**Kick-off memo: canopied diesel generator set for hire fleets**

Hire companies want a quiet, weatherproof set that feeds a building site by day and can stand by at a small building in winter. We will build 400 a year. The aim is a works cost of 9,000 euros, with 120,000 euros for tooling.

**Given**
- The engine is on contract: a three-cylinder diesel with fan, starter and filters. At 1,500 rpm it gives 27.7 kW continuous and 30.4 kW standby, and burns 7 L/h at continuous load.
- Housing SAE 3: bore 409.6 mm, twelve M10 on 428.6 mm.
- Flywheel SAE 11.5: recess 352.4 mm, eight M10 on 333.4 mm, 39.6 mm deep.

**Targets**
- At least 30 kVA standby at power factor 0.8, 230/400 V, 50 Hz.
- IEC 60309 outlets: 63, 32 and 16 A five-pole, and 16 A three-pole, with 30 mA earth-leakage protection. Also a connection for a fixed load cable.
- Eight hours at continuous load without refuelling.
- At most 2,500 x 1,100 x 1,500 mm over all fittings, doors shut, and 1,200 kg fuelled, to suit the hire truck and its crane.
- Lifted level by one hook without a spreader; the first set takes a proof lift at twice its weight.
- Fork tines of 150 x 60 mm, adjustable from 500 to 1,000 mm centres.
- Dragged short distances over 50 mm timbers. On the truck it stands against the headboard, steadied by a strap at each corner, pulled to 1 kN.
- 70 dB(A) at 7 m.
- Outdoor use from -10 to 40 °C; canopy IP23.
- Starts at -10 °C after weeks idle. A 230 V, 16 A supply is available on standby sites.
- Open doors hold in gusts of 15 m/s.
- Daily checks of oil, coolant and fuel without tools.
- An emergency stop within reach from outside.

Processes and suppliers are open. Please come back with a layout and a verdict on each target.

The designer's answer:

**What the numbers demand**

1. **Rate the set at 33 kVA.** That is 33,000 / (1.732 x 400) = 47.6 A and 26.4 kW. With an estimated 3.2 kW lost in the alternator, the shaft needs 29.6 kW of the engine's 30.4 kW. At 35 kVA it would need 31.2 kW, which overloads the engine.

2. **Lift the full permitted weight.** 1,200 kg x 9.81 = 11.8 kN on one hook. The proof lift doubles this to 23.5 kN, which sizes the frame, although the set should be lighter; the program's 11 kN covers only its expected 10.2 kN at rest.

**One stream of air, one line of machines**

3. **Air enters at the alternator and leaves through the radiator.** From the inlet end come louvres, baffle, alternator, engine, fan, radiator, bulkhead and a discharge chamber with the silencer. The reverse flow loses. An estimated 17 kW from the radiator into 0.9 m3/s of air warms it by 17 / (0.9 x 1.1) = 17 K before it reaches the alternator and controls.

4. **The alternator bolts to the engine.** A two-bearing machine with a coupling needs a second bearing and alignment on a stiff bed. Here a cast-iron adaptor fits the SAE 3 bore, and two 1.52 mm spring-steel discs fit the flywheel recess. One 6306 bearing carries the far end. The hub's key sees 194 N m / 27.5 mm = 7.1 kN on about 40 x 4 mm, or 44 MPa.

5. **The power unit floats on four captive rubber mounts.** Together they give 4 x 470 = 1,880 N/mm. Under an estimated 550 kg the unit bounces at about 9 Hz, well below the 25 Hz of running speed. The mounts stop it after 2 mm every way, so it cannot leave its seat in transport.

**Fuel under the machine, forks under the fuel**

6. **A flat tank lies inside the skid.** Inside it measures 743 x 785 x 148 mm, or 86 L. The dip pipes end about 13 mm above its floor, which leaves 79 L. An upright tank at an end would fit the length limit, but it would cover the inlet louvres or stand beside a silencer at 300 °C.

7. **Two box sections cross below the tank's ends.** They are 192 x 72 mm inside, at 795 mm centres. Their tops set the tank's underside at 150 mm above ground.

**One hook through a rainproof roof**

8. **Two posts and a beam carry a single eye.** Corner eyes would need a spreader, or slings that bear on the canopy. The beam is a 160 x 90 mm channel of 4.76 mm S355. Its moment is 5.9 kN x 437 mm = 2.6 kN m. On a section modulus of about 20,000 mm3 that is 130 MPa, and 260 MPa in the proof lift, against a yield of 355 MPa.

9. **The roof is split at the beam.** Each half has its own closed gable, so the eye needs no hole in a roof. Sealant fills the gutters beside the beam and rain runs out at the trough's ends.

**Quiet without cooking the foam**

10. **Absorb sound at both air openings.** Foam is 25 mm thick on walls and roofs and 20 mm on doors. A lined baffle stands behind the louvres, in the most direct way out for noise. In the discharge chamber the wall foam ends below the silencer.

11. **Let the exhaust grow.** A bellows takes the engine's movement. The silencer has one fixed and one sliding foot, 430 mm apart. At 300 °C that length grows by 430 x 0.000012 x 280 = 1.4 mm; the slots allow 4 mm each way. The grille above has 216 slots of 80 x 11 mm, or 0.19 m2.

**Power out, people safe**

12. **One 50 A breaker protects the alternator.** Behind it are studs for the fixed cable, then a 63 A, 30 mA earth-leakage switch and four breakers for the sockets. The sockets sit in a 50 mm recess; their shut lids stand 8 to 36 mm proud of the wall. The stop button sits in a cup in the front post.

13. **Keep the engine warm.** The 230 V inlet feeds a 5 A battery charger and a 500 W coolant heater.

**What 400 a year and 9,000 euros decide**

14. **No press tools for the canopy or base.** Form tools for a dozen large panels would use up the tooling money. The panels are laser-cut and folded instead, and three of the four doors are the same piece.

15. **Spend tooling where pieces repeat.** One stator core has 210 / 0.5 = 420 laminations, or 168,000 a year, which justifies a die.

**How the pieces are made**
- Canopy, cabinet and guards: DC01, mostly 1.9 mm, laser-cut, folded and powder-coated.
- Base: S235, with 4.76 mm skids and 3.42 mm sills, welded in a jig and then coated.
- Alternator barrel: 6.35 mm plate, rolled and welded, then bored after its rings and cradle are on.
- Adaptor, end shield and impeller: sand castings, turned. Their ribs, vanes and air openings suit casting.
- Windings: copper, varnished. Shaft: C45, turned and ground.
- Linings: laser-cut foam, glued.
- Stop cup: moulded ASA in a simple two-plate tool.
- Bought: engine, radiator, mounts, battery, controller, switchgear, sockets, hinges, latches, hoses, bellows and fasteners.

**Order of assembly**
1. Weld and coat the base; fit mounts and tank.
2. Build the alternator, bolt it to the engine and lower the unit on to the mounts.
3. Fit radiator, guards, hoses, bulkhead, exhaust pipe and battery.
4. Fit the wired cabinet, then the wind hooks.
5. Erect posts and beam, then side walls and silencer.
6. Fit sockets, control panel and inlet end.
7. Close the roofs, seal the trough and hang the doors.

**Check against the brief**

| Target | Verdict |
|---|---|
| 30 kVA standby, 50 Hz | Designed for 33 kVA with four poles at 1,500 rpm; load run to be tested |
| Outlets, 30 mA, fixed cable | Outlets met: 63, 32 and 16 A five-pole and 16 A three-pole, all behind the 30 mA switch; fixed cable missed until the main breaker trips promptly on its faults |
| Eight hours | Met by calculation: 79 / 7 = 11 h, or over 10 h with 5% air space |
| 2,500 x 1,100 x 1,500 mm | Met: 2,208 long; 999 wide over socket lid and hinges; about 1,340 high with the rain flap open |
| 1,200 kg fuelled | Met by design mass: 948 dry + 72 fuel + about 17 oil and coolant = 1,037 kg; weigh the first set |
| One hook, level, proof lift | To be tested; first work out the centre of mass against the eye, and the bolts and welds at 23.5 kN |
| Fork tines | Met: 192 x 72 mm openings take the 150 x 60 mm tines, and their 795 mm centres lie between 500 and 1,000 mm |
| Dragging, corner straps | To be tested; the noses rise 70 mm on a slope and have strap holes |
| 70 dB(A) | To be tested |
| -10 to 40 °C, cold start | To be tested |
| IP23 | To be tested |
| Doors in 15 m/s | Hook force about 200 N by calculation; to be tested |
| Daily checks | Oil (dipstick) and fuel (controller display) met, behind doors; the flexible fuel feed hose is held aside to draw the dipstick. Coolant not yet: before release the expansion bottle, read through the engine door, must be shown to follow the radiator's level. The roof hatch is no daily way in: the 1 bar cap under it can scald, so its smooth lid opens only with a pin key |
| Outside stop | Met: in the front post, 985 mm above the ground, reached with the doors shut |
| 9,000 euros, tooling | Not costed; parts, shop hours and tools must be priced before release. Folded sheet, repeated doors and few tools serve it |

**Still open**
- The radiator is rated 18 kW against an estimated 17 kW. The alternator's 3.2 kW alone warms its air by 3.2 / (0.9 x 1.1) = 3 K, so the maker must confirm the rating in that air, or a larger core goes in. The 40 °C run decides whether it stays.
- The regulator's diodes may reach about 140 °C of their 150 °C at standby load. That is too close for an estimate: they need a lower loss or more cooling copper, then measuring in 40 °C air.
- Voltage builds up from magnetism left in the exciter. Measure it on the first set.
- Sustained short-circuit current is only about 0.11 kA by estimate. The 63 A breaker may not trip at once on a fault between lines, so the main breaker's delay must be tested. Nor has the fixed cable an earth-leakage switch, so an earth fault there can leave metal live. Before release the main breaker must be made to trip promptly on both faults and still let motors start, which adds cost. To be worked out are a short-delay trip below that 0.11 kA but above the current of starting motors, or another sign of the fault if the two overlap; an earth-fault sensor that releases the breaker; and the room and wiring for both in the cabinet.
- Module masses are uncertain by about a tenth. Even 10% more dry mass stays below 1,200 kg.
- Two changes needed before release are not yet in the model: it still has a main breaker that may not trip promptly on both faults, and regulator diodes that may run too close to their limit.

design.py (build123d, millimetres) builds the pieces and their assembly, and ends with product, the parts list, where each made piece names the folder of its shop programs. Its other words: bodies: what moves as one, the first standing still; joins: how the copies of a body hold; joints: a tree, each at 0 in the pose drawn; stops: copies that meet at the end of a range; couples: gears, screws, belts and cables; followers: pushed along until they touch; springs: their two ends; order: each copy with the way it comes from, and how far; show: about six seconds of the product at work; yearly: how many are made in a year; spec: the ratings, loads, sizes and flows of such a product; drives: what moves each axis; harnesses: wires and cables with their ends, holds and runs, cut to length. Part 1 of 10:

FILE: design.py
"""Canopied diesel generator set, 33 kVA, 230/400 V, 50 Hz."""

import math
from collections import Counter, namedtuple
from itertools import pairwise

from build123d import *


X, Y, Z = Vector(1, 0, 0), Vector(0, 1, 0), Vector(0, 0, 1)
CUT = Mode.SUBTRACT
FRONT, REAR = -1, 1
BOTH = (-1, 1)

# ---- Stock
THIN, SHEET, TANK_T, PANEL_T, BAR_T, SILL_T, PLATE, FOOT_T, PAD_T = 1.52, 1.9, 2.28, 2.66, 3.04, 3.42, 4.76, 6.35, 9.53
BEND_R = {THIN: 2, SHEET: 2.5, TANK_T: 2.5, PANEL_T: 3, SILL_T: 4, PLATE: 9, FOOT_T: 10}
FOAM, DOOR_FOAM = 25, 20
DISCHARGE_FOAM_H, DISCHARGE_FOAM_Z = 540, 610

# ---- Envelope
LENGTH, WIDTH, HEIGHT, CANOPY_L = 2208, 950, 1250, 2100
END, SIDE = CANOPY_L / 2, WIDTH / 2
SKID_H, DECK, EAVES = 200, 300, 1150
WALL_H, WALL_Z = EAVES - DECK, (EAVES + DECK) / 2

# ---- Base
SKID_RECESS, SILL_W, SILL_H = 60, 70, DECK - SKID_H
WEB, BAY = SIDE - SKID_RECESS, SIDE - SILL_W  # half widths over the skids' webs and between the sills
NOSE_FROM, NOSE_RISE, NOSE_H = 990, 70, 250
GUSSET_X, FORK_L = 838, 2 * (WEB + 6)
FORK_W, FORK_H, FORK_WALL, FORK_Z, FORK_XS = 200, 80, 4, 110, (-247, 548)
FORK_PLAY = (2.4, 1.6)  # takes the hollow section's tolerance; the sleeve is welded hard against the hole's upper edge
CABLE_EXIT, CABLE_EXIT_D = (972, 58), 60
FUEL_DRAIN, EARTH_STUD = (-45, 116), (142, 84)
Tube = namedtuple("Tube", "outside bore length")
CABLE_SLEEVE = Tube(CABLE_EXIT_D + 10, CABLE_EXIT_D, 20)
OIL_DRAIN, COOLANT_DRAIN, DRAIN_PIPE = (-470, 120), (-420, 120), Tube(16, 12, 55)
BEARERS = {"Radiator": (-618, 140), "Engine": (-235, 100), "Alternator": (630, 100), "Cabinet": (830, 100)}  # x, width
ENGINE_FOOT_X, ALTERNATOR_FOOT_X = BEARERS["Engine"][0], BEARERS["Alternator"][0]
FLOORS = {"Engine": (20 - END, ENGINE_FOOT_X - 48), "Inlet": (ALTERNATOR_FOOT_X + 48, END - 20)}
MOUNT_D, MOUNT_H, MOUNT_STUD, MOUNT_PLATE = 82, 50, 37, 3  # at its height under load
MOUNT_RUBBER_D, MOUNT_RUBBER_H, MOUNT_TRAVEL = 64, 32, 2  # the cup stops it after this travel, every way
ENGINE_MOUNT_Y, ALTERNATOR_MOUNT_Y, DOUBLER_W, DOUBLER_L = 175, 195, 85, 100
MOUNT_TOP = DECK + MOUNT_H

# ---- Tank of 86 litres and battery
TANK_L, TANK_W, TANK_X = 755, 790, (ENGINE_FOOT_X + ALTERNATOR_FOOT_X) / 2
TANK_Z = FORK_Z + FORK_H / 2
TANK_H, TANK_TOP = DECK - TANK_Z, DECK + TANK_T
TANK_EAR_X, TANK_EAR_Y = TANK_L / 2 + 25, 300
FILLER, FILLER_D, FILLER_BORE, FILLER_H, FILLER_THREAD, FILLER_RELIEF = (-70, -320), 60, 52, 70, 18, (57, 6)
SENDER, SENDER_D, SENDER_BOSS_D, SENDER_BOSS_H = (470, 310), 36, 56, 14
SENDER_RING, DRAIN_RING = Tube(42, 36.2, 2), Tube(22, 16.2, 1.5)  # DIN 7603
FEED_X, RETURN_X, DIP_Y, DIP_D = 10, 100, -300, 8
DIP_PIPE, DRAIN_BOSS, DRAIN_BORE, DRAIN_THREAD, DRAIN_DEEP = Tube(DIP_D, DIP_D - 2, TANK_H + 30), 32, 12, 16, 23
BATTERY, BATTERY_L, BATTERY_W, BATTERY_H = (-140, 312), 242, 175, 190
BATTERY_TRAY_H, BATTERY_BOLT_X, BATTERY_PLAY = 46, 141, 0.3
BATTERY_PAD, BATTERY_PAD_X, BATTERY_SEAT = (20, 160, 12), 95, 8  # the strap draws the battery down on its sponge pads
BATTERY_POSTS, POST_SPOT, CLAMP_H, CLAMP_TAIL = {"Plus": (1, 19.5), "Minus": (-1, 17.9)}, (95, 60, BATTERY_H - 20), 15, 45  # side and foot of the posts, taper 1 in 9
FUSE_STUDS = {"control fuse": (30, -19, 24), "charge fuse": (30, 19, 24)}  # on the plus clamp
ISOLATOR, ISOLATOR_Y, ISOLATOR_D, ISOLATOR_DEEP, ISOLATOR_FLANGE = (-368, 385), 355, 48, 36, 5
ISOLATOR_SCREW, ISOLATOR_STUD, ISOLATOR_BOLTS = 34, 13, ((-30, -28), (-30, -68))
ISOLATOR_REACH = ENGINE_FOOT_X - BEARERS["Engine"][1] / 2 - ISOLATOR[0]  # to the bearer's leg, which carries its bracket

# ---- Canopy
DOOR_W, POST_W, POST_X = 500, 160, 95
POST_FROM, POST_TO, CONTROL_FROM = POST_X - POST_W / 2, POST_X + POST_W / 2, 412
ENGINE_HINGE_X, CONTROL_HINGE_X = POST_FROM - DOOR_W, CONTROL_FROM + DOOR_W
PANELS = {"discharge": (-END, ENGINE_HINGE_X), "middle": (POST_TO, CONTROL_FROM), "corner": (CONTROL_HINGE_X, END)}
PANEL_BOLTS = {"discharge": (-990, -740, -545), "middle": (235, 352), "corner": (950, 995)}
FLANGE, BOLT_IN, JAMB, RAIL_W = 30, 19, 20, 55
POST_DEEP, POST_BOLT_IN, POST_BOLT_X, BEAM_H, BEAM_RIB_PITCH, EYE_T = 66, 38, 35, 90, 395, 15.88
BEAM_CAP_W, BEAM_CAP_L, GABLE_BOLT_Y = 118, 150, 290
BEAM_LEG_Y, BEAM_END_W, GABLE_SKIRT = SIDE - POST_DEEP - 1, POST_W - 32, 20
ROOFS = {"Engine": (-END, POST_FROM), "Control": (POST_TO, END)}
ROOF_H, ROOF_CHAMFER, ROOF_SCREW_Z = HEIGHT - EAVES, 60, EAVES + 16
ROOF_SCREWS = {"Engine": (-1034, -773, -512, -458, -235, -12), "Control": (203, 384, 439, 662, 885, 1034)}
GRILLE_SLOT, GRILLE_PITCH, GRILLE_COUNT = (80, 11), (84, 14), (4, 57)  # keeps fingers and leaves from the silencer
HATCH_D, HATCH_X, HATCH_FLANGE_D, HATCH_T, HATCH_CIRCLE = 130, -550, 166, 5, 150
HATCH_THREAD, HATCH_PITCH, HATCH_DEEP = 120, 4, 7
BULKHEAD_X, BULKHEAD_FLANGE = -620, 60
BULKHEAD_SCREWS, BOND_SCREW = ((-667, 427), (-636, 398)), (1025, 414)
LOUVRE_W, LOUVRE_Z, LOUVRE_PITCH, LOUVRES = 700, 660, 46, 9
BAFFLE_W, BAFFLE_X, BAFFLE_ZS = 770, 890, (690, 1120)  # the alternator's end shield draws off beneath it
BAFFLE_WINDOW, STAY_BOLT_Z = (100, 370), 25

# ---- Doors
DOOR_GAP, DOOR_DEEP, DOOR_SWING = 4, 22.5, 170
SEAL_W, SEAL_T = 16, 8
HINGE_PITCH, HINGE_H, HINGE_T, KNUCKLE_D, STRAP_L, STRAP_W, LEAF_W = 620, 72, 4, 12, 76, 38, 29
HINGE_AXIS = (2, 7)  # from the seam, and out from the wall
LEAF_HOLES, STRAP_HOLES = ((-18, -24), (-18, 24)), ((26, 0), (54, 0))
LATCH_IN, CONTROL_LATCH_Z, LATCH_H, LATCH_EDGE = 80, 695, 120, 46
PAN_W, PAN_H, PAN_DEEP = 74, 84, 20
LATCH_STUDS = [(x * 30, y * 52) for x in BOTH for y in BOTH]
PADDLE_PIVOT, PADDLE_LIFT = (27, -6), 25
SLAM_Z, SLAM_T, SLAM_W, SLAM_TAIL, SLAM_THROW, SPRING_SEAT = -35.1, 10, 18, 8, 13.4, -33
HOOK_D, HOOK_L, HOOK_BEND, HOOK_HOLE = 8, 300, 12, 9  # the wind hook that holds an open door
HOOK_HEEL, HOOK_BACK, HOOK_TIP = -35, 44, 14  # heights over the sill
HOOK_PIVOT, HOOK_EYE = (150, -60), (180, -SHEET - DOOR_FOAM - HOOK_D / 2)  # from the hinge seam, and out from the wall
HOOK_BRACKET_L, HOOK_BRACKET_W, HOOK_BRACKET_H, HOOK_EYE_W = 50, 18, 30, 30
HOOK_PIN = Tube(3, 1.8, 16)  # ISO 8752
HOOK_LIFT = HOOK_BRACKET_H - TANK_T - HOOK_PIN.outside
WINDOW, WINDOW_W, WINDOW_H, WINDOW_R = (653, 957), 322, 225, 15
WINDOW_RIM, GASKET_T, GASKET_HOLE, PANE_T, STUD_HEAD, STUD_HEAD_T = 22, 3, 15, 4, 14, 1
PANE_WASHER = Tube(10, 5.3, 1)  # ISO 7089
PANE_SEAT = STUD_HEAD_T + PANE_WASHER.length
WINDOW_STUDS = [(x * 150, y * (WINDOW_H + WINDOW_RIM) / 2) for x in (-1, 0, 1) for y in BOTH]

# ---- Sockets and stop button
RECESS, RECESS_W, RECESS_H, RECESS_DEEP = (290, 729), 136, 590, 50
RECESS_SCREW_X, RECESS_SCREW_PITCH = 84, 209
Socket = namedtuple("Socket", "amps poles z flange height ring shroud inside circle pin pin_l key colour")
SOCKETS = {  # shroud, inside, circle, pins and key of the IEC 60309 plug
    "16A blue": Socket(16, 3, 927, 75, 44, 70, 43.5, 37.9, 17.5, 5, 37, 3.5, "#2f74b5"),
    "16A red": Socket(16, 5, 792, 75, 44, 84, 56.1, 48.8, 26.5, 5, 37, 4.9, "#d0213f"),
    "32A": Socket(32, 5, 657, 80, 50, 94, 63.4, 55.6, 30.3, 6, 45, 6.5, "#d0213f"),
    "63A": Socket(63, 5, 514, 105, 72, 108, 69.5, 61.5, 36.5, 8, 67, 6, "#c62a50")}
LID_T, LID_SWING, SOCKET_FLANGE_T, SOCKET_BACK = 14, 100, 6, 32
SOCKET_COVER_DEEP, SOCKET_FEEDS = 160, (("Double pole breaker-1", 2.5), ("Breaker 16A-1", 2.5), ("Breaker 32A-1", 6), ("Breaker 63A-1", 16))  # with mm2
SOCKET_EARTH, SOCKET_HAND_HOLE, SOCKET_HAND_HOLE_SIZE = (RECESS[0] - 45, 725), (RECESS[0] - 11, 685), (110, 430)
HAND_HOLE_RIM = 22
SHORE, SHORE_PLUG, SHORE_FLOOR, SHORE_BACK = (-235, 420), SOCKETS["16A blue"], 10, 55  # mains inlet in the end wall
STOP, STOP_BEZEL, STOP_CUP_D, STOP_DEEP, STOP_WALL, STOP_SCREW = (POST_X, 985), 108, 86, 32, 3, 36
DEVICE_D, DEVICE_HOLE, DEVICE_NECK = 22, 22.3, 16  # 22 mm panel devices

# ---- Engine, its own x counted from the flywheel housing's face
FACE, CRANK = 300, 560
SAE_BORE, SAE_CIRCLE, SAE_OD = 409.6, 428.6, 451  # SAE 3 housing
DISC_D, DISC_CIRCLE, DISC_X = 352.4, 333.4, -39.6  # SAE 11.5 flywheel
BLOCK_REAR, BLOCK_FRONT, TIMING_FRONT, CASE_HALF, BLOCK_HALF = -140, -580, -652, 135, 112
CYLINDER_XS, SUMP_Z, HEAD_Z, HEAD_TOP, ROCKER_TOP = (-480, -360, -240), -230, 310, 405, 470
BELT_X, BELT_W, BELT_T, BELT_VEE, GROOVE_DEEP = -675, 13, 8, 40, 11  # section A, ISO 4184
FAN_RISE, FAN_X, FAN_D, FAN_BLADES = 300, -770, 457, 7
PULLEYS = {"crank": (0, 0, 71), "charger": (186, 190, 29), "fan": (0, FAN_RISE, 56)}  # y, z, radius under the belt
CHARGER_NOSE, CHARGER_L, BELT_TAKE_UP = 40, 140, (-10, 22)  # how far the charge alternator swings in to take a belt, and out to tension it
AIR_CLEANER, AIR_CLEANER_XS, INLET_ELBOW = (125, 450), (-60, 250), (BLOCK_REAR + 32, 20)
HEAT_SHIELD_XS, HEAT_SHIELD_Y, HEAT_SHIELD_ZS, HEAT_SHIELD_BOLTS = (-516, -204), 250, (215, 392), [(x, HEAD_Z + 20) for x in (-470, -250)]
START_RELAY, START_RELAY_SIZE, START_RELAY_SCREW = (-322, 208, 124), (36, 30, 28), -26
STARTER, INJECTION_PUMP, LIFT_PUMP = (190, 75), (-178, 208), (-245, -170, 70)
OIL_SWITCH, COOLANT_SWITCH, FUEL_SOLENOID = (-180, -CASE_HALF - 35, 60), (-605, -115, HEAD_TOP + 20), (BLOCK_FRONT + 95, INJECTION_PUMP[0] - 70, INJECTION_PUMP[1])
STARTER_STUD, CHARGE_STUD, LOOM_EARTH, BATTERY_EARTH = (BLOCK_REAR - 130, STARTER[0] + 28, STARTER[1] + 66), (CHARGER_L, 25, 0), (BLOCK_REAR, 20, 282), (-455, CASE_HALF, 55)
FILTER_Z = 885
FILTER_TOP = FILTER_Z - CRANK + 15
FOOT_W, FOOT_BOLT_X, FOOT_BOLT_ZS, FOOT_TOP = 120, 26, (CRANK - 35, CRANK + 25), CRANK + 50

# ---- Cooling and exhaust
FAN_Z = CRANK + FAN_RISE
RADIATOR_W, RADIATOR_T, CORE_H, HEADER_H = 596, 70, 530, 60
RADIATOR_X, RADIATOR_FOOT = BULKHEAD_X + RADIATOR_T / 2, FAN_Z - CORE_H / 2 - HEADER_H
SHROUD_X, GUARD_HALF, GUARD_DEEP, GUARD_BOLT_Z = FACE + FAN_X, 262, 65, 110
BELT_GUARD_XS, BELT_GUARD_ZS, GUARD_GAP = (-37, 59), (-402, 140), 11  # the gap is more than the mounts let the engine move
GUARD_SLOT, APRON_BOLT_X, APRON_BOLT_YS, GUARD_TAB = 8, -16, (-235, -130, 130, 235), (GUARD_HALF / 2 - 2, BELT_GUARD_ZS[1] + 14)
BELT_PLATE_BOLTS = {"Lower": ((-98, 150), (72, 150)), "Upper": ((-48, 380), (48, 380))}
HOSE_SLOT, HOSE_SLOT_RISE = (78, 54), 18  # round the bottom hose's elbow, which moves with the engine
BOTTLE, BOTTLE_W, BOTTLE_H = (RADIATOR_X, -365, 1020), 100, 200
HEATER, HEATER_H = (ENGINE_FOOT_X, -360), 175
EXHAUST_D, EXHAUST_WALL, EXHAUST_BEND, EXHAUST_Y, EXHAUST_Z = 50.8, 2, 100, 385, 1050
EXHAUST_BORE = EXHAUST_D - 2 * EXHAUST_WALL
MANIFOLD, MANIFOLD_BOLTS, MANIFOLD_GASKET = (-60, 180, 860), 66, 1.5
BELLOWS_X, BELLOWS_L, SLEEVE, LAGGING_T = -350, 240, 30, 8
SILENCER_X, SILENCER_D, SILENCER_YS, SADDLE_YS, TAIL_Y = -846, 180, (-260, 435), (-150, 280), -180
SILENCER_CORE_L, RESONATOR_HOLE, RESONATOR_YS = 400, 10, range(-75, 76, 30)
CARRIER_Z, CARRIER_SCREW_Z, CARRIER_SCREW_X = 940, 918, 30
SADDLE_BOLTS, SLIDE_BUSH, SLIDE_SLOT = ((-30, 24), (30, 24)), Tube(9, 6.4, 2.2), (17, 9.4)  # the saddle far from the inlet slides as the shell grows
TAIL_TOP, FLAP_PIVOT, FLAP_SWING = HEIGHT + 20, (38, 4), 80
SILENCER_INLET = Tube(EXHAUST_D, EXHAUST_BORE, BELLOWS_X - BELLOWS_L + SLEEVE - SILENCER_X - 40)
TAIL_PIPE = Tube(EXHAUST_D, EXHAUST_BORE, TAIL_TOP - EXHAUST_Z - 30)
EXHAUST_RUN = [(*MANIFOLD[:2], MANIFOLD[2] + 2), (*MANIFOLD[:2], EXHAUST_Z), (-290, EXHAUST_Y, EXHAUST_Z), (BELLOWS_X - SLEEVE, EXHAUST_Y, EXHAUST_Z)]
VALVE_L, VALVE_BALL, VALVE_BORE, VALVE_STEM, BARB = 45, 18, 10, 6, 25
RADIATOR_DRAIN, FUEL_PORT_Y, CHECK_VALVE_L, PORT_D, PORT_DEEP = (282, 560), -205, 28, 16, 16  # ports M16 x 1.5
SUMP_DRAIN = (40, CRANK + SUMP_Z + 12)  # at the sump's floor
Hose = namedtuple("Hose", "bore outside bend points")
HOSES = {
    "Top hose": Hose(32, 42, 60, [(-305, -60, 1030), (-305, -60, 1157), (-540, -60, 1157)]),
    "Bottom hose": Hose(32, 42, 60, [(-326, -190, 690), (-326, -190, 563), (-540, -190, 563)]),
    "Overflow hose": Hose(8, 14, 40, [(RADIATOR_X, -33, 1195), (*BOTTLE[:2], 1195), (*BOTTLE[:2], BOTTLE[2] + BOTTLE_H / 2 + 6)]),
    "Heater feed hose": Hose(16, 24, 32, [(-135, -CASE_HALF - VALVE_L, 640), (-135, HEATER[1], 640), (-135, HEATER[1], 370), (-200, HEATER[1], 370)]),
    "Heater return hose": Hose(16, 24, 90, [(HEATER[0], -BLOCK_HALF - VALVE_L, 915), (*HEATER, 915), (*HEATER, DECK + HEATER_H + 10)]),
    "Oil drain hose": Hose(16, 24, 60, [(FACE + BLOCK_FRONT - VALVE_L, *SUMP_DRAIN), (OIL_DRAIN[0], *SUMP_DRAIN), (OIL_DRAIN[0], SUMP_DRAIN[0], OIL_DRAIN[1]), (OIL_DRAIN[0], WEB - 20, OIL_DRAIN[1])]),
    "Coolant drain hose": Hose(16, 24, 60, [(RADIATOR_X + RADIATOR_T / 2 + VALVE_L, *RADIATOR_DRAIN), (COOLANT_DRAIN[0], *RADIATOR_DRAIN),
                                            (COOLANT_DRAIN[0], RADIATOR_DRAIN[0], COOLANT_DRAIN[1]), (COOLANT_DRAIN[0], WEB - 20, COOLANT_DRAIN[1])]),
    "Fuel feed hose": Hose(DIP_D, 14, 40, [(FEED_X, FUEL_PORT_Y - CHECK_VALVE_L, FILTER_Z), (FEED_X, DIP_Y, FILTER_Z), (FEED_X, DIP_Y, DECK + 20)]),
    "Fuel return hose": Hose(DIP_D, 14, 40, [(RETURN_X, FUEL_PORT_Y - 10, FILTER_Z), (RETURN_X, DIP_Y, FILTER_Z), (RETURN_X, DIP_Y, DECK + 20)])}
MOULDED_HOSES = ("Top hose", "Bottom hose", "Heater feed hose", "Oil drain hose", "Coolant drain hose")  # cured to their bends

# ---- Alternator, its own x counted from the same face
CORE_TIGHT, HUB_TIGHT, STATOR_TIGHT = 0.05, 0.07, 0.09  # interference of the press fits
STATOR_SCREW, STATOR_SCREW_L, STATOR_SCREWS = 6, 8, 4  # cup point, ISO 4029
STATOR_D, STATOR_BORE, AIR_GAP, CORE_FROM, CORE_L = 312, 190, 1, 165, 210
SLOTS, SLOT_RS, TOOTH_W, OVERHANG = 36, (97.5, 119), 9, 50
AIR_DUCTS, AIR_DUCT = 12, (60, 13)  # between the core and the barrel
POLES, POLE_W, SHOE_W, SHOE_UNDER, COIL_T = 4, 62, 110, 73, 21
SHOE_R = 88  # the air gap widens toward the pole's tips, which rounds the field to a sine
DAMPER_D, DAMPER_R, DAMPER_PITCH, DAMPER_BARS = 5, 86, 12, 4  # degrees apart, bars of a pole
DAMPER_ANGLES = [pole * 360 / POLES + (k - (DAMPER_BARS - 1) / 2) * DAMPER_PITCH for pole in range(POLES) for k in range(DAMPER_BARS)]
DAMPER_L = CORE_L + 2 * PANEL_T
WEDGE_L, WEDGE_FACE, WEDGE_XS = 40, 7, (-55, 55)
BARREL_FROM, BARREL_TO, BARREL_BORE, SPIGOT_L = 92, 450, STATOR_D - 2, 5
BARREL_D, BARREL_LUG_X, LEAD_TUBE, LEAD_HOLE = BARREL_BORE + 2 * FOOT_T, 150, Tube(47.6, 41.6, 21), 48
RING_D, RING_T, RING_CIRCLE, RING_PLAY = 370, 12, 347, 2  # the play takes the rolled barrel's ovality and seam
ADAPTOR_D, ADAPTOR_BORE, ADAPTOR_FLANGE, ADAPTOR_WALL, VENT_XS, VENT_W = 396, 210, 14, 12, (31, 75), 204
SCREEN_W, SCREEN_ARC, SCREEN_ANGLES, SCREEN_SLOT = 56, 176, (-82, 0, 82), (40, GUARD_SLOT)
SCREEN_SLOT_ANGLES = [s * (15 + 3.75 * k) for s in BOTH for k in range(17)]
HUB_FROM, HUB_STEP, HUB_TO, HUB_D, HUB_BOSS, HUB_CIRCLE, IMPELLER_CIRCLE, IMPELLER_T = DISC_X + 2 * THIN, 14, 45, 136, 90, 106, 114, 6
HUB_PILOT, IMPELLER_BOSS, IMPELLER_SPOT, VANES, VANE_H = HUB_BOSS - 0.1, 2, 20, 11, 56
IMPELLER_D = 300  # the adaptor's wall shrouds its vanes
HUB_SEAT, CORE_SEAT, EXCITER_SEAT, CARRIER_SEAT = 55, 60, 45, 40
KEY_W, KEY_H, KEY_L, KEY_SUNK, KEY_X = 16, 10, 56, 6, 6  # DIN 6885 A
HUB_KEYWAY = HUB_SEAT / 2 + KEY_H - KEY_SUNK + 0.3
EXCITER_FROM, EXCITER_L, EXCITER_D, EXCITER_BORE, EXCITER_POLES, EXCITER_POLE_W = 452, 45, 200, 131, 8, 22
EXCITER_SCREW_X = EXCITER_FROM + EXCITER_L - 15
ARMATURE_SLOTS, ARMATURE_SLOT_RS, ARMATURE_TOOTH_W = 24, (46, 62.5), 7
ARMATURE_HOLE, ARMATURE_HOLE_R, ARMATURE_OVERHANG, FIELD_LEAD_ANGLE = 11, 35, 15, 45
RECTIFIER_HUB_X, RECTIFIER_HUB_D, RECTIFIER_X, RECTIFIER_CIRCLE, BOARD_T = 514, 68, 526, 56, 1.6
RECTIFIER_D, RECTIFIER_BORE, PHASE_PAD_R, FIELD_PAD_R = 124, 44, 49.5, 40
PHASE_PAD_ANGLES, FIELD_PAD_ANGLES = [FIELD_LEAD_ANGLE + 60 + 120 * k for k in range(3)], (FIELD_LEAD_ANGLE + 7, FIELD_LEAD_ANGLE - 7)
FIELD_OHMS, FIELD_AMPS, EXCITER_OHMS, EXCITER_AMPS, AUXILIARY_VOLTS = 8.6, 9.8, 18, 2.2, 100
BEARING_X, BEARING_BORE, BEARING_D, BEARING_W, BEARING_RACE = 545, 30, 72, 19, 43.4  # 6306
SHIELD_FLANGE, SHIELD_TO, SHIELD_WALL, SHIELD_BOSS_X, SHIELD_RIM_R, CORD = 12, 575, 8, BEARING_X - 2, 162, 3
SHIELD_WINDOW_RS, SHIELD_SPOKE, SHIELD_COVER_D, SHIELD_COVER_CIRCLE = (52, 86), 24, 178, 140
FIELD_BUSH, FIELD_BUSH_X, FIELD_BUSH_ANGLE, EXCITER_FIRST_POLE = Tube(10, 4.4, 13), 540, 125, 135
CORD_GROOVE_D, CORD_GROOVE_W = BEARING_D + 1.6 * CORD, 4.15
SHAFT_XS = (-43, HUB_TO, CORE_FROM, CORE_FROM + CORE_L + 3, EXCITER_FROM, RECTIFIER_HUB_X, RECTIFIER_X + 2, BEARING_X, BEARING_X + BEARING_W + 1)
SHAFT_DS = (HUB_SEAT + HUB_TIGHT, CORE_SEAT + 5, CORE_SEAT + CORE_TIGHT, EXCITER_SEAT + 7, EXCITER_SEAT + CORE_TIGHT, CARRIER_SEAT + HUB_TIGHT, BEARING_BORE + 8, BEARING_BORE + 0.01)
SHAFT_SEATS, LEAD_IN, RELIEF = (0, 2, 4, 5, 7), (1.5, 0.5), (2.5, 0.3)  # the ground steps; length and depth of their lead-ins and reliefs
BOX_X, BOX_RISE, BOX_L, BOX_W, BOX_H = 310, 181, 240, 200, 110
BOX_SADDLE_XS, BOX_SADDLE_T, BOX_BOLT_Y, BOX_EARTH_Y, LEAD_X = (-75, 55), 15.88, 72, -52, 90
BOX_POST_X, BOX_POST_YS, BOX_OUTLET, FIELD_INLET_Y = 20, (63, 21, -21, -63), (-38, 30), -60
REGULATOR_L, REGULATOR_W, STANDOFF_H = 110, 70, 12
REGULATOR_TERMINALS = {"J2": (49, -16), "J1": (49, 0), "J3": (49, 16)}  # exciter field, auxiliary winding, sensing

# ---- Control cabinet
CABINET_X, CABINET_W, CABINET_DEEP, CABINET_ZS = 665, 400, 158, (350, 1115)
PANEL_Y, PANEL_SPLIT = -405, 835
PANEL_RETURN = 16
CABINET_Y = PANEL_Y + SHEET
PANEL_FACE = CABINET_Y - PANEL_T
CABINET_BACK, CABINET_H, CABINET_LIP = CABINET_Y + CABINET_DEEP, CABINET_ZS[1] - CABINET_ZS[0], 26
CABINET_XS = (CABINET_X - CABINET_W / 2 + SHEET, CABINET_X + CABINET_W / 2 - SHEET)
CABINET_FOOT_XS, CABINET_ANCHOR_Y, CABINET_BOLTS = (650, 830), 50, ((-42, -60), (-42, -42))
LOAD_CABLE, POWER_INLET, TRUNK_Z = (731, -354), (800, CRANK + BOX_RISE + BOX_OUTLET[1]), 872
DUCT_W, DUCT_WALL, DUCT_ZS = 80, 2, (SKID_H + 5, CABINET_ZS[0])  # the load cable's cores spread in it, between gland and studs
CABINET_HAND_HOLE, CABINET_HAND_HOLE_SIZE = (CABINET_X, 570), (230, 230)  # the way to the cores behind the gear plate
MAINS_D, MAINS_GLAND_XS, MAINS_GLAND_Z, HEATER_LEAD_Y = 10, (583, 617), 905, -190  # heater and shore leads
EARTH_GROMMET, FRAME_EARTH, CABINET_EARTH, COVER_EARTH = (545, -368), (600, -380), (672, -363), (510, 560)
CONTROLLER, CONTROLLER_W, CONTROLLER_H, CONTROLLER_CUT, BEZEL_T = (664, 960), 212, 152, (182, 130), 10
DISPLAY, DISPLAY_W, DISPLAY_H = (-2, 27), 72, 40
CONTROLLER_PLUGS, CONTROLLER_MOUTH = {"engine plug": (40, 13), "metering plug": (-40, 12)}, (45, -40)
MODE_KEYS = [((k - 2.5) * 28, -45) for k in range(6)]
MENU_KEYS = [(-66 + 15 * i, 25 + 15 * j) for i, j in ((0, 0), (1, 0), (-1, 0), (0, 1), (0, -1))] + [(0, -14), (68, 30), (68, -14), (-66, -14)]
LAMP, KEY_SWITCH, BUZZER, PANEL_LOCK = (808, 1015), (808, 913), (527, 1067), (509, 960)
PANEL_HINGE, PANEL_HINGE_ZS, PANEL_SWING = (CABINET_X + CABINET_W / 2 + 3, PANEL_FACE - 3), (885, 1065), 100
GEAR_Y, GEAR_ZS = CABINET_Y + 71, (385, 830)
BREAKER, BREAKER_SIZE, BREAKER_PITCH, BREAKER_PAD_Y, TOGGLE_THROW = (770, 595), (76, 130, 70), 25, 58, 14
BREAKER_HOLES = [(i * BREAKER_PITCH / 2, j * 42) for i in BOTH for j in BOTH]
INSULATOR_H, BAR_W, STUD_PITCH, BAR_POST_Y, BAR_STUD_Y = 25, 16, 45, -125, -165
COMMON_X, COMMON_ZS, COMMON_POSTS, COMMON_STUD, COMMON_WAYS = 592, (505, 440), (-85, 85), -58, (-30, -8, 14, 36, 58)  # neutral and earth bars
CT_XS, CT_Z, CT_T, CT_TOP, CT_HOLES = (670, 602, 534), 615, 30, 47.5, ((-22, 38), (22, -23))
POLE_PITCH, DIN_L, POWER_RAIL_Z, CONTROL_RAIL_Z, CHARGER, CHARGER_H = 17.8, 340, 775, 1020, (762, 880), 80
MODULE_H, ENTRY_Z, TERMINAL_H, TERMINAL_W, END_STOP_W = 85, 12, 46, 6.2, 8
TERMINAL_IN, TERMINAL_DEEP, TERMINAL_SCREW_L, COMB_PIN = 8, 14, 16, (5, 12, 1.5)  # a breaker's screw terminal and the pin that it takes
CAGE_ZS = (ENTRY_Z - 4, ENTRY_Z + 4)
TERMINAL_WELL_Z = CAGE_ZS[0] + TERMINAL_SCREW_L - 1
MODULES = {  # rail, poles from its middle, width in poles
    "Double pole breaker-1": (0, -8, 2), "Breaker 16A-1": (0, -5, 4), "Breaker 32A-1": (0, -1, 4), "Breaker 63A-1": (0, 3, 4), "Earth leakage switch-1": (0, 7, 4),
    "Relay-1": (1, -2.3, 1), "Relay-2": (1, -1.3, 1), "Relay-3": (1, -0.3, 1), "Single pole breaker-1": (1, 0.7, 1), "Shore breaker-1": (1, 2.2, 2), "Sensing breaker-1": (1, 4.7, 3)}
SWITCHGEAR = {copy: spot for copy, spot in MODULES.items() if not copy.startswith("Relay")}
POWER_POLES = sum(poles for rail, _, poles in MODULES.values() if rail == 0)
TERMINAL_GROUPS = {"stop": range(2), "engine": range(2, 11), "heater": range(11, 14), "shore": range(14, 17)}
TERMINALS = TERMINAL_GROUPS["shore"].stop
GlandSize = namedtuple("GlandSize", "flats high cable")
GLAND_SIZES, GLAND_THREAD, GLAND_NUT_H = {16: GlandSize(20, 24, 4), 20: GlandSize(24, 28, MAINS_D), 32: GlandSize(42, 38, 20.5), 40: GlandSize(50, 46, 30)}, 13, 8
TIE_MOUNT_H = 6
ClipSize = namedtuple("ClipSize", "screw run arc grams")  # from the bundle's axis to the screw; the rubber's straight run and its arc
CLIP_SIZES = {4: ClipSize(11, 3.21, 268, (3.9, 0.5)), 6: ClipSize(11.5, 4, 275, (4.4, 0.7)), 10: ClipSize(14, 5.34, 285, (5.4, 1.1))}
CLIP_W, CLIP_T, CLIP_LINER, CLIP_LEGS = 12, 0.8, 1.5, 1.8


# ---- Where the pieces stand
def middle(span):
    return (span[0] + span[1]) / 2


def extent(span):
    return span[1] - span[0]


def copies(piece, count, first=1):
    return [f"{piece}-{n}" for n in range(first, first + count)]


def first(*pieces):
    return [f"{piece}-1" for piece in pieces]


def aimed(point, way, across=None):
    """A place whose z points along way."""
    return Location(Plane(point, x_dir=across, z_dir=way))


def facing(spot, y):
    """A place at (x, z) on an upright plate, its z toward the operator."""
    return aimed((spot[0], y, spot[1]), -Y, X)


def point(at, *local):
    return (at * Pos(*local)).position


def heading(at, way):
    return point(at, *way) - at.position


def polar(radius, angle):
    return radius * math.cos(math.radians(angle)), radius * math.sin(math.radians(angle))


def on_axis(x, circle, count, start=0):
    """Points on a bolt circle round the crankshaft's line."""
    return [point(UNIT_AT, x, *polar(circle / 2, start + k * 360 / count)) for k in range(count)]


def hose_end(name, end):
    """The mouth of a hose, z pointing into it."""
    points = HOSES[name].points[::-1] if end else HOSES[name].points
    way = (Vector(points[1]) - Vector(points[0])).normalized()
    return aimed(points[0], way, -Y if way.Z else Z)


SIDES = {FRONT: "Front", REAR: "Rear"}
TURNED = {-1: Rot(0, 0, 0), 1: Rot(0, 0, 180)}
SKID_AT = {s: Pos(0, s * WEB, 0) for s in BOTH}
SILL_AT = {s: Pos(0, s * SIDE, SKID_H) for s in BOTH}
END_SILL_AT = [Pos(e * END, 0, SKID_H) * TURNED[e] for e in BOTH]
BEARER_AT = {name: Pos(x, 0, DECK) for name, (x, _) in BEARERS.items()}
FLOOR_AT = {name: Pos(middle(span), 0, SKID_H - SHEET) for name, span in FLOORS.items()}
TANK_AT, TANK_LID_AT = Pos(TANK_X, 0, TANK_Z), Pos(TANK_X, 0, DECK)
DRAIN_AT = Pos(FUEL_DRAIN[0], DRAIN_BOSS - TANK_W / 2, FUEL_DRAIN[1])
PLUG_AT, SENDER_AT = DRAIN_AT * aimed((0, -DRAIN_BOSS / 2, 0), -Y), Pos(*SENDER, TANK_TOP + SENDER_BOSS_H)
BATTERY_TRAY_AT, BATTERY_AT = Pos(*BATTERY, TANK_TOP), Pos(*BATTERY, TANK_TOP + SHEET + BATTERY_SEAT)
ISOLATOR_AT, ISOLATOR_BRACKET_AT = aimed((ISOLATOR[0], ISOLATOR_Y, ISOLATOR[1]), Y, X), Pos(ISOLATOR[0], ISOLATOR_Y, DECK)
MOUNTS_AT = [Pos(x, s * y, DECK) for x, y in ((ENGINE_FOOT_X, ENGINE_MOUNT_Y), (ALTERNATOR_FOOT_X, ALTERNATOR_MOUNT_Y)) for s in BOTH]
DOUBLERS_AT = [at * Pos(0, 0, -SILL_T) for at in MOUNTS_AT]
PANEL_AT = {(name, s): Pos(middle(span), s * SIDE, WALL_Z) for name, span in PANELS.items() for s in BOTH}
POST_AT = {s: Pos(POST_X, s * SIDE, WALL_Z) for s in BOTH}
ANCHORS_AT = [Pos(POST_X, s * SIDE, DECK - SILL_T) * TURNED[s] for s in BOTH]
PADS_AT = [Pos(POST_X, s * SIDE, z) * TURNED[s] for z in (DECK, EAVES - PAD_T) for s in BOTH]
BEAM_AT = Pos(POST_X, 0, EAVES + PLATE)
BEAM_CAPS_AT = [BEAM_AT * Pos(0, s * SIDE) * TURNED[s] for s in BOTH]
BEAM_RIBS_AT = [Pos(POST_X, k * BEAM_RIB_PITCH, EAVES) for k in (-1, 0, 1)]
END_WALL_AT = {e: Pos(e * END, 0, WALL_Z) for e in BOTH}
BAFFLE_AT = Pos(BAFFLE_X, 0, middle(BAFFLE_ZS))
BULKHEAD_AT = Pos(BULKHEAD_X, 0, DECK)
HATCH_AT = Pos(HATCH_X, 0, HEIGHT)
ROOF_AT = {name: Pos(middle(span), 0, EAVES) for name, span in ROOFS.items()}
RAIL_AT = {(name, s): Pos(middle(span), s * (SIDE - SHEET), EAVES) for name, span in ROOFS.items() for s in BOTH}
END_GABLES_AT = [Pos(e * END, 0, EAVES) * TURNED[e] for e in BOTH]
INNER_GABLES_AT = [Pos(POST_X + e * (POST_W / 2 + SHEET), 0, EAVES) * TURNED[e] for e in BOTH]
GABLE_LUGS_AT = [at * Pos(SHEET, s * GABLE_BOLT_Y, PLATE) for at in INNER_GABLES_AT for s in BOTH]

# A door's own x runs from its hinge seam to its latch, and its z points outward.
Door = namedtuple("Door", "at leaf lining panel latch_y")
DOORS = {
    "engine door": Door(aimed((ENGINE_HINGE_X, -SIDE, WALL_Z), -Y, X), "Door-1", "Door lining-1", "Front discharge panel-1", 0),
    "control door": Door(aimed((CONTROL_HINGE_X, -SIDE, WALL_Z), -Y, -X), "Control door-1", "Control door lining-1", "Front corner panel-1", WALL_Z - CONTROL_LATCH_Z),
    "battery door": Door(aimed((ENGINE_HINGE_X, SIDE, WALL_Z), Y, X), "Door-2", "Door lining-2", "Rear discharge panel-1", 0),
    "alternator door": Door(aimed((CONTROL_HINGE_X, SIDE, WALL_Z), Y, -X), "Door-3", "Door lining-3", "Rear corner panel-1", 0)}
CONTROL_DOOR, FRONT_DOORS = DOORS["control door"], ("engine door", "control door")
PLAIN_DOORS_AT = [door.at for door in DOORS.values() if door is not CONTROL_DOOR]
HINGES_AT = [door.at * Pos(0, k * HINGE_PITCH / 2) for door in DOORS.values() for k in BOTH]
LATCHES_AT = [door.at * Pos(DOOR_W - LATCH_IN, door.latch_y) for door in DOORS.values()]
OPENINGS_AT = [Pos(x, s * (SIDE - FLANGE + SHEET), WALL_Z) * TURNED[s] for s in BOTH for x in (POST_FROM - DOOR_W / 2, CONTROL_FROM + DOOR_W / 2)]
DOOR_FEET_AT = [aimed(door.at.position - Z * WALL_H / 2, Z, heading(door.at, X)) for door in DOORS.values()]
HOOKS_AT = [Pos(heading(door.at, (HOOK_PIVOT[0], 0, HOOK_PIVOT[1]))) * foot for door, foot in zip(DOORS.values(), DOOR_FEET_AT)]
HOOK_BRACKETS_AT = [at * Pos(x, 0) for at in HOOKS_AT for x in (0, HOOK_L)]
HOOK_EYES_AT = [aimed(point(foot, HOOK_EYE[0], 0, HOOK_BRACKET_H), Z, heading(door.at, Z)) for door, foot in zip(DOORS.values(), DOOR_FEET_AT)]
WINDOW_ON_DOOR = (CONTROL_HINGE_X - WINDOW[0], WALL_Z - WINDOW[1])
WINDOW_AT = CONTROL_DOOR.at * Pos(*WINDOW_ON_DOOR, -SHEET) * Rot(180, 0, 0)
RECESS_AT = facing(RECESS, SHEET - SIDE)
SOCKET_AT = {name: facing((RECESS[0], s.z), RECESS_DEEP - SIDE) for name, s in SOCKETS.items()}
SOCKET_EARTH_AT = facing(SOCKET_EARTH, SHEET + RECESS_DEEP - SIDE) * Rot(180, 0, 0)
SOCKET_PLATE_AT = aimed((SOCKET_HAND_HOLE[0], 2 * SHEET + SOCKET_COVER_DEEP - SIDE, SOCKET_HAND_HOLE[1]), Y, X)
SHORE_AT = aimed((END, *SHORE), X, Y)
STOP_CUP_AT, STOP_AT = facing(STOP, -SIDE), facing(STOP, STOP_DEEP - SIDE - 1)

UNIT_AT = Pos(FACE, 0, CRANK)
PULLEY_AT = {name: UNIT_AT * Pos(BELT_X, y, z) for name, (y, z, _) in PULLEYS.items()}
START_RELAY_AT, HEAT_SHIELD_AT = UNIT_AT * Pos(*START_RELAY), UNIT_AT * Pos(middle(HEAT_SHIELD_XS), HEAT_SHIELD_Y, middle(HEAT_SHIELD_ZS))
ENGINE_FEET_AT = [Pos(ENGINE_FOOT_X, s * CASE_HALF, MOUNT_TOP) * TURNED[-s] for s in BOTH]
RADIATOR_AT, STAND_AT, SHROUD_AT = Pos(RADIATOR_X, 0, FAN_Z), Pos(RADIATOR_X, 0, DECK), Pos(SHROUD_X, 0, FAN_Z)
FAN_GUARDS_AT = [Pos(SHROUD_X + GUARD_DEEP, 0, FAN_Z) * Rot(a, 0, 0) for a in (180, 0)]
BELT_GUARD_AT = Pos(SHROUD_X + GUARD_DEEP, 0, FAN_Z)
APRON_SPLIT = point(BELT_GUARD_AT.inverse(), *HOSES["Bottom hose"].points[1])  # the belt guards part at the hose, and come off without it
HEATER_AT, BOTTLE_AT = Pos(*HEATER, DECK), Pos(*BOTTLE)
Valve = namedtuple("Valve", "on at is_shut")  # each stands at the start of the hose of its name
VALVES = {
    "heater feed": Valve("Engine-1", hose_end("Heater feed hose", 0), False),
    "heater return": Valve("Engine-1", hose_end("Heater return hose", 0), False),
    "oil drain": Valve("Engine-1", hose_end("Oil drain hose", 0), True),
    "coolant drain": Valve("Radiator-1", hose_end("Coolant drain hose", 0) * Rot(0, 0, -90), True)}
VALVE_BALLS_AT = [valve.at * Pos(0, 0, -VALVE_L / 2) * Rot(-90 * valve.is_shut, 0, 0) for valve in VALVES.values()]
CHECK_VALVE_AT = facing((FEED_X, FILTER_Z), FUEL_PORT_Y)
PORTS = [*[(valve.on, valve.at * Pos(0, 0, -VALVE_L)) for valve in VALVES.values()], ("Water separator-1", CHECK_VALVE_AT)]
MANIFOLD_AT, SILENCER_AT, CARRIER_AT = Pos(*MANIFOLD), Pos(SILENCER_X, 0, EXHAUST_Z), Pos(SILENCER_X, 0, CARRIER_Z)
BELLOWS_AT = Pos(BELLOWS_X - BELLOWS_L, EXHAUST_Y, EXHAUST_Z)
SADDLES_AT = [CARRIER_AT * Pos(0, y) for y in SADDLE_YS]
TAIL_AT = Pos(SILENCER_X, TAIL_Y, TAIL_TOP)

CORE_AT, EXCITER_AT = UNIT_AT * Pos(CORE_FROM + CORE_L / 2, 0), UNIT_AT * Pos(EXCITER_FROM + EXCITER_L / 2, 0)
STATOR_SCREWS_AT = {housing: [at * Rot(45 + k * 360 / STATOR_SCREWS, 0, 0) * Pos(0, 0, d / 2) for k in range(STATOR_SCREWS)]  # their points bite into the stators, and hold when heat slackens the fits
                    for housing, at, d in (("Barrel-1", CORE_AT * Pos(-20, 0), STATOR_D + STATOR_TIGHT), ("End shield-1", UNIT_AT * Pos(EXCITER_SCREW_X, 0), EXCITER_D + STATOR_TIGHT))}
RINGS_AT = [UNIT_AT * Pos(x, 0) * TURNED[e] for e, x in zip(BOTH, (BARREL_FROM, BARREL_TO))]
SHIELD_COVER_AT, FIELD_BUSH_AT = UNIT_AT * Pos(SHIELD_TO, 0), UNIT_AT * Rot(FIELD_BUSH_ANGLE - 90, 0, 0) * Pos(FIELD_BUSH_X, 0, EXCITER_D / 2 + 5)
DISCS_AT = [UNIT_AT * Pos(DISC_X + k * THIN, 0) for k in range(2)]
CLAMP_RING_AT = UNIT_AT * Pos(DISC_X - FOOT_T, 0)
SCREENS_AT = [UNIT_AT * Pos(middle(VENT_XS), 0) * Rot(a, 0, 0) for a in (45, 225)]
CRADLE_AT = Pos(ALTERNATOR_FOOT_X, 0, MOUNT_TOP)
RECTIFIER_AT = aimed(point(UNIT_AT, RECTIFIER_X, 0, 0), X, Y)
BOX_AT = UNIT_AT * Pos(BOX_X, 0, BOX_RISE)
BOX_LID_AT = BOX_AT * Pos(0, 0, BOX_H + SHEET)
BOX_SADDLES_AT = [BOX_AT * Pos(x, 0) for x in BOX_SADDLE_XS]
BOX_POSTS_AT = [BOX_AT * Pos(BOX_POST_X, y, SHEET) for y in BOX_POST_YS]
REGULATOR_AT = BOX_AT * aimed((STANDOFF_H - BOX_L / 2, 0, BOX_H / 2), X, -Y)
STANDOFFS_AT = [REGULATOR_AT * Pos(i * (REGULATOR_L / 2 - 6), j * (REGULATOR_W / 2 - 6), -STANDOFF_H) for i in BOTH for j in BOTH]

CABINET_MID_Y = CABINET_Y + CABINET_DEEP / 2
CABINET_AT = Pos(CABINET_X, CABINET_BACK, middle(CABINET_ZS))
CABINET_ENDS_AT = [Pos(CABINET_X, CABINET_MID_Y, z) for z in CABINET_ZS]
CABINET_FEET_AT = [Pos(x, CABINET_MID_Y, DECK) for x in CABINET_FOOT_XS]
CABINET_PLATE_AT = aimed((CABINET_HAND_HOLE[0], CABINET_BACK, CABINET_HAND_HOLE[1]), Y, X)
DUCT_AT, GLAND_PLATE_AT = Pos(*LOAD_CABLE, DUCT_ZS[0]), Pos(*LOAD_CABLE, DUCT_ZS[0] - SHEET)
COVER_EARTH_AT = aimed((COVER_EARTH[0], CABINET_Y, COVER_EARTH[1]), Y, X)
STAY_AT = Pos(BAFFLE_X, CABINET_MID_Y, CABINET_ZS[1])
GEAR_AT = Pos(CABINET_X, GEAR_Y, middle(GEAR_ZS))
PANEL_ZS, COVER_ZS = (PANEL_SPLIT + 1, CABINET_ZS[1] + 6), (CABINET_ZS[0], PANEL_SPLIT - 1)
CONTROL_PANEL_AT, COVER_AT = facing((CABINET_X, middle(PANEL_ZS)), PANEL_FACE), facing((CABINET_X, middle(COVER_ZS)), PANEL_Y)
CONTROLLER_AT, LAMP_AT, KEY_AT, BUZZER_AT, LOCK_AT = (facing(spot, PANEL_FACE) for spot in (CONTROLLER, LAMP, KEY_SWITCH, BUZZER, PANEL_LOCK))
CONTROLLER_STUDS = [(i * (CONTROLLER_W / 2 - 7), j * (CONTROLLER_H / 2 - 7)) for i in BOTH for j in BOTH]
PANEL_HINGES_AT = [Pos(*PANEL_HINGE, z) for z in PANEL_HINGE_ZS]
BREAKER_AT = facing(BREAKER, GEAR_Y)
BARS_AT = {k: BREAKER_AT * Pos(0, 0, INSULATOR_H + BAR_T / 2) * Rot(0, 180 * (k < 0), 0) for k in (-1, 0, 1)}
PHASE_BARS = ("Outer phase bar-1", "Middle phase bar-1", "Outer phase bar-2")
COMMONS_AT = [*[facing((COMMON_X, z), GEAR_Y - INSULATOR_H) for z in COMMON_ZS], Pos(COMMON_X, CABINET_BACK - 40, GEAR_ZS[1] + INSULATOR_H)]
LINK_AT = facing((COMMON_X + COMMON_POSTS[1], middle(COMMON_ZS)), GEAR_Y - INSULATOR_H - BAR_T)
GEAR_POSTS_AT = [BREAKER_AT * Pos(k * STUD_PITCH, BAR_POST_Y) for k in (-1, 0, 1)] + [at * Pos(x, 0, -INSULATOR_H) for at in COMMONS_AT for x in COMMON_POSTS]
CTS_AT = [facing((x, CT_Z), GEAR_Y) for x in CT_XS]
DIN_RAILS_AT = [facing((CABINET_X, POWER_RAIL_Z), GEAR_Y), facing((CABINET_X, CONTROL_RAIL_Z), CABINET_BACK - SHEET)]
CHARGER_AT = facing(CHARGER, CABINET_BACK - SHEET)


def on_rail(rail, poles):
    """A modular device's place, so many poles from the rail's middle."""
    return DIN_RAILS_AT[rail] * Pos(poles * POLE_PITCH, 0, 2)


def numbered(holders, k, kind):
    """The copy that the k-th of some holders of several sizes is."""
    return f"{kind}{holders[k].d}-{sum(other.d == holders[k].d for other in holders[:k + 1])}"


TERMINALS_AT = [on_rail(1, MODULES["Relay-1"][1] - 0.5) * Pos((k + 0.5 - TERMINALS) * (TERMINAL_W + 0.1), 0) for k in range(TERMINALS)]
ROW_ENDS_AT = [on_rail(0, -POWER_POLES / 2), on_rail(0, POWER_POLES / 2), TERMINALS_AT[0] * Pos(-TERMINAL_W / 2, 0), on_rail(1, MODULES["Sensing breaker-1"][1] + 1.5)]
END_STOPS_AT = [at * Pos(e * (END_STOP_W / 2 + 0.1), 0) for e, at in zip(2 * BOTH, ROW_ENDS_AT)]
TERMINAL_SCREWS = [(rail, on_rail(rail, place + k - (poles - 1) / 2) * Pos(0, TERMINAL_IN - MODULE_H / 2, CAGE_ZS[0] + COMB_PIN[2] + TERMINAL_SCREW_L))
                   for rail, place, poles in SWITCHGEAR.values() for k in range(poles)]

BATTERY_CLAMPS_AT = {name: BATTERY_AT * Pos(e * POST_SPOT[0], POST_SPOT[1], POST_SPOT[2] + 1) * TURNED[-e] for name, (e, _) in BATTERY_POSTS.items()}

# Grommets lie in the middle of the sheet that carries them
GEAR_GROMMET_AT = aimed((COMMON_X + COMMON_WAYS[1], GEAR_Y + SHEET / 2, middle(COMMON_ZS)), Y)
LOOM_GROMMETS_AT = [aimed((542, CABINET_BACK - SHEET / 2, 925), Y), aimed((CABINET_XS[0] - SHEET / 2, -286, 950), X)]
TRUNK_Y = GEAR_Y - 2 - ENTRY_Z
GROMMETS = [("Terminal box-1", BOX_AT * Pos(LEAD_X, 0, SHEET / 2)), ("Gear plate-1", GEAR_GROMMET_AT), *[("Cabinet-1", at) for at in LOOM_GROMMETS_AT],
            ("Cabinet floor-1", Pos(*EARTH_GROMMET, CABINET_ZS[0] + SHEET / 2)), ("Socket cover-1", aimed((RECESS[0] + RECESS_W / 2 + 5 - SHEET / 2, TRUNK_Y, TRUNK_Z), X)),
            *[("Engine floor-1", Pos(*HOSES[name].points[1][:2], SKID_H - SHEET / 2)) for name in ("Oil drain hose", "Coolant drain hose")]]
Holder = namedtuple("Holder", "on d at")
GLANDS = [Holder("Terminal box-1", 32, BOX_AT * aimed((BOX_OUTLET[0], BOX_W / 2, BOX_OUTLET[1]), Y, X)), Holder("Cabinet-1", 32, aimed((POWER_INLET[0], CABINET_BACK, POWER_INLET[1]), Y, X)),
          Holder("Cabinet-1", 40, aimed((CABINET_XS[0] - SHEET, TRUNK_Y, TRUNK_Z), -X, Z)), Holder("Gland plate-1", 40, GLAND_PLATE_AT * aimed((0, 0, 0), -Z, X)),
          Holder("Terminal box-1", 16, BOX_AT * aimed((BOX_L / 2, FIELD_INLET_Y, BOX_H / 2 - REGULATOR_TERMINALS["J2"][1]), X, Y)),
          *[Holder("Cabinet-1", 20, aimed((x, CABINET_BACK, MAINS_GLAND_Z), Y, Z)) for x in MAINS_GLAND_XS]]
ENGINE_CLIPS = [*[Holder("Engine-1", 10, UNIT_AT * aimed((BLOCK_REAR, s * 80, 250), X, Z)) for s in BOTH],
                *[Holder("Engine-1", d, UNIT_AT * aimed((x, -BLOCK_HALF, 290), -Y, Z)) for x, d in ((-370, 6), (-512, 4))], Holder("Engine-1", 10, UNIT_AT * aimed((-430, CASE_HALF, 92), Y, -Z)),
                Holder("Engine-1", 6, UNIT_AT * aimed((-185, CASE_HALF, -45), Y, -X))]
TANK_CLIPS = [Holder("Tank lid-1", MAINS_D, aimed((x, HEATER_LEAD_Y, TANK_TOP + STUD_HEAD_T), Z, -Y)) for x in (320, 115, -90)]
HEATER_CLIPS = [*[Holder("Cabinet-1", MAINS_D, aimed((CABINET_X - 180, CABINET_BACK, z), Y, X)) for z in (760, 590, 420)], *TANK_CLIPS]
SHORE_CLIPS = [Holder("Cabinet-1", MAINS_D, aimed((CABINET_X + 105, CABINET_BACK, 918), Y, Z)), *[Holder("Cabinet-1", MAINS_D, aimed((CABINET_X + 180, CABINET_BACK, z), Y, -X)) for z in (740, 520)]]
CLIPS = ENGINE_CLIPS + HEATER_CLIPS + SHORE_CLIPS
CLIP_STUDS_AT = [clip.at * Pos(CLIP_SIZES[clip.d].screw, 0, -STUD_HEAD_T) for clip in TANK_CLIPS]


# ---- Screwed joints
PITCH = {4: 0.7, 5: 0.8, 6: 1, 8: 1.25, 10: 1.5, 12: 1.75}
CLEAR = {4: 4.5, 5: 5.5, 6: 6.6, 8: 9, 10: 11, 12: 13.5}
TAPPED_BLIND = ("Drive hub", "Rectifier hub", "Box saddle")  # drilled a pitch deeper for the lead of the tap
LOCK_WASHERS = {"Lock washer M4": Tube(8, 4.3, 0.5), "Lock washer M5": Tube(10, 5.3, 0.6), "Wedge washer M10": Tube(16.6, 10.7, 2.5)}  # DIN 6797 A; the pair to DIN 25201 is one ring
CLINCH = {4: (5.4, 7.9, 2), 5: (6.4, 8.7, 2), 6: (8.7, 11, 4)}  # shank, body, height
BOLT_HEAD = {6: (10, 6.6, 14.2, 1.1), 8: (13, 8.1, 18, 1.2), 10: (15, 9.2, 22.3, 1.5), 12: (16, 11.5, 26.6, 1.8)}  # DIN 6921: flats, height, flange, rim
WELD_NUT_H = 10  # DIN 929 M12
NUT_HEAD = {5: (8, 5, 11.8, 1), 6: (10, 6, 14.2, 1.1), 8: (13, 8, 17.9, 1.2), 10: (15, 10, 21.8, 1.5), 12: (18, 12, 26, 1.8)}  # DIN 6923

Fixing = namedtuple("Fixing", "joint screw nut washer d length way grip points copies screws nuts washers")
FIXINGS, USED = [], Counter()
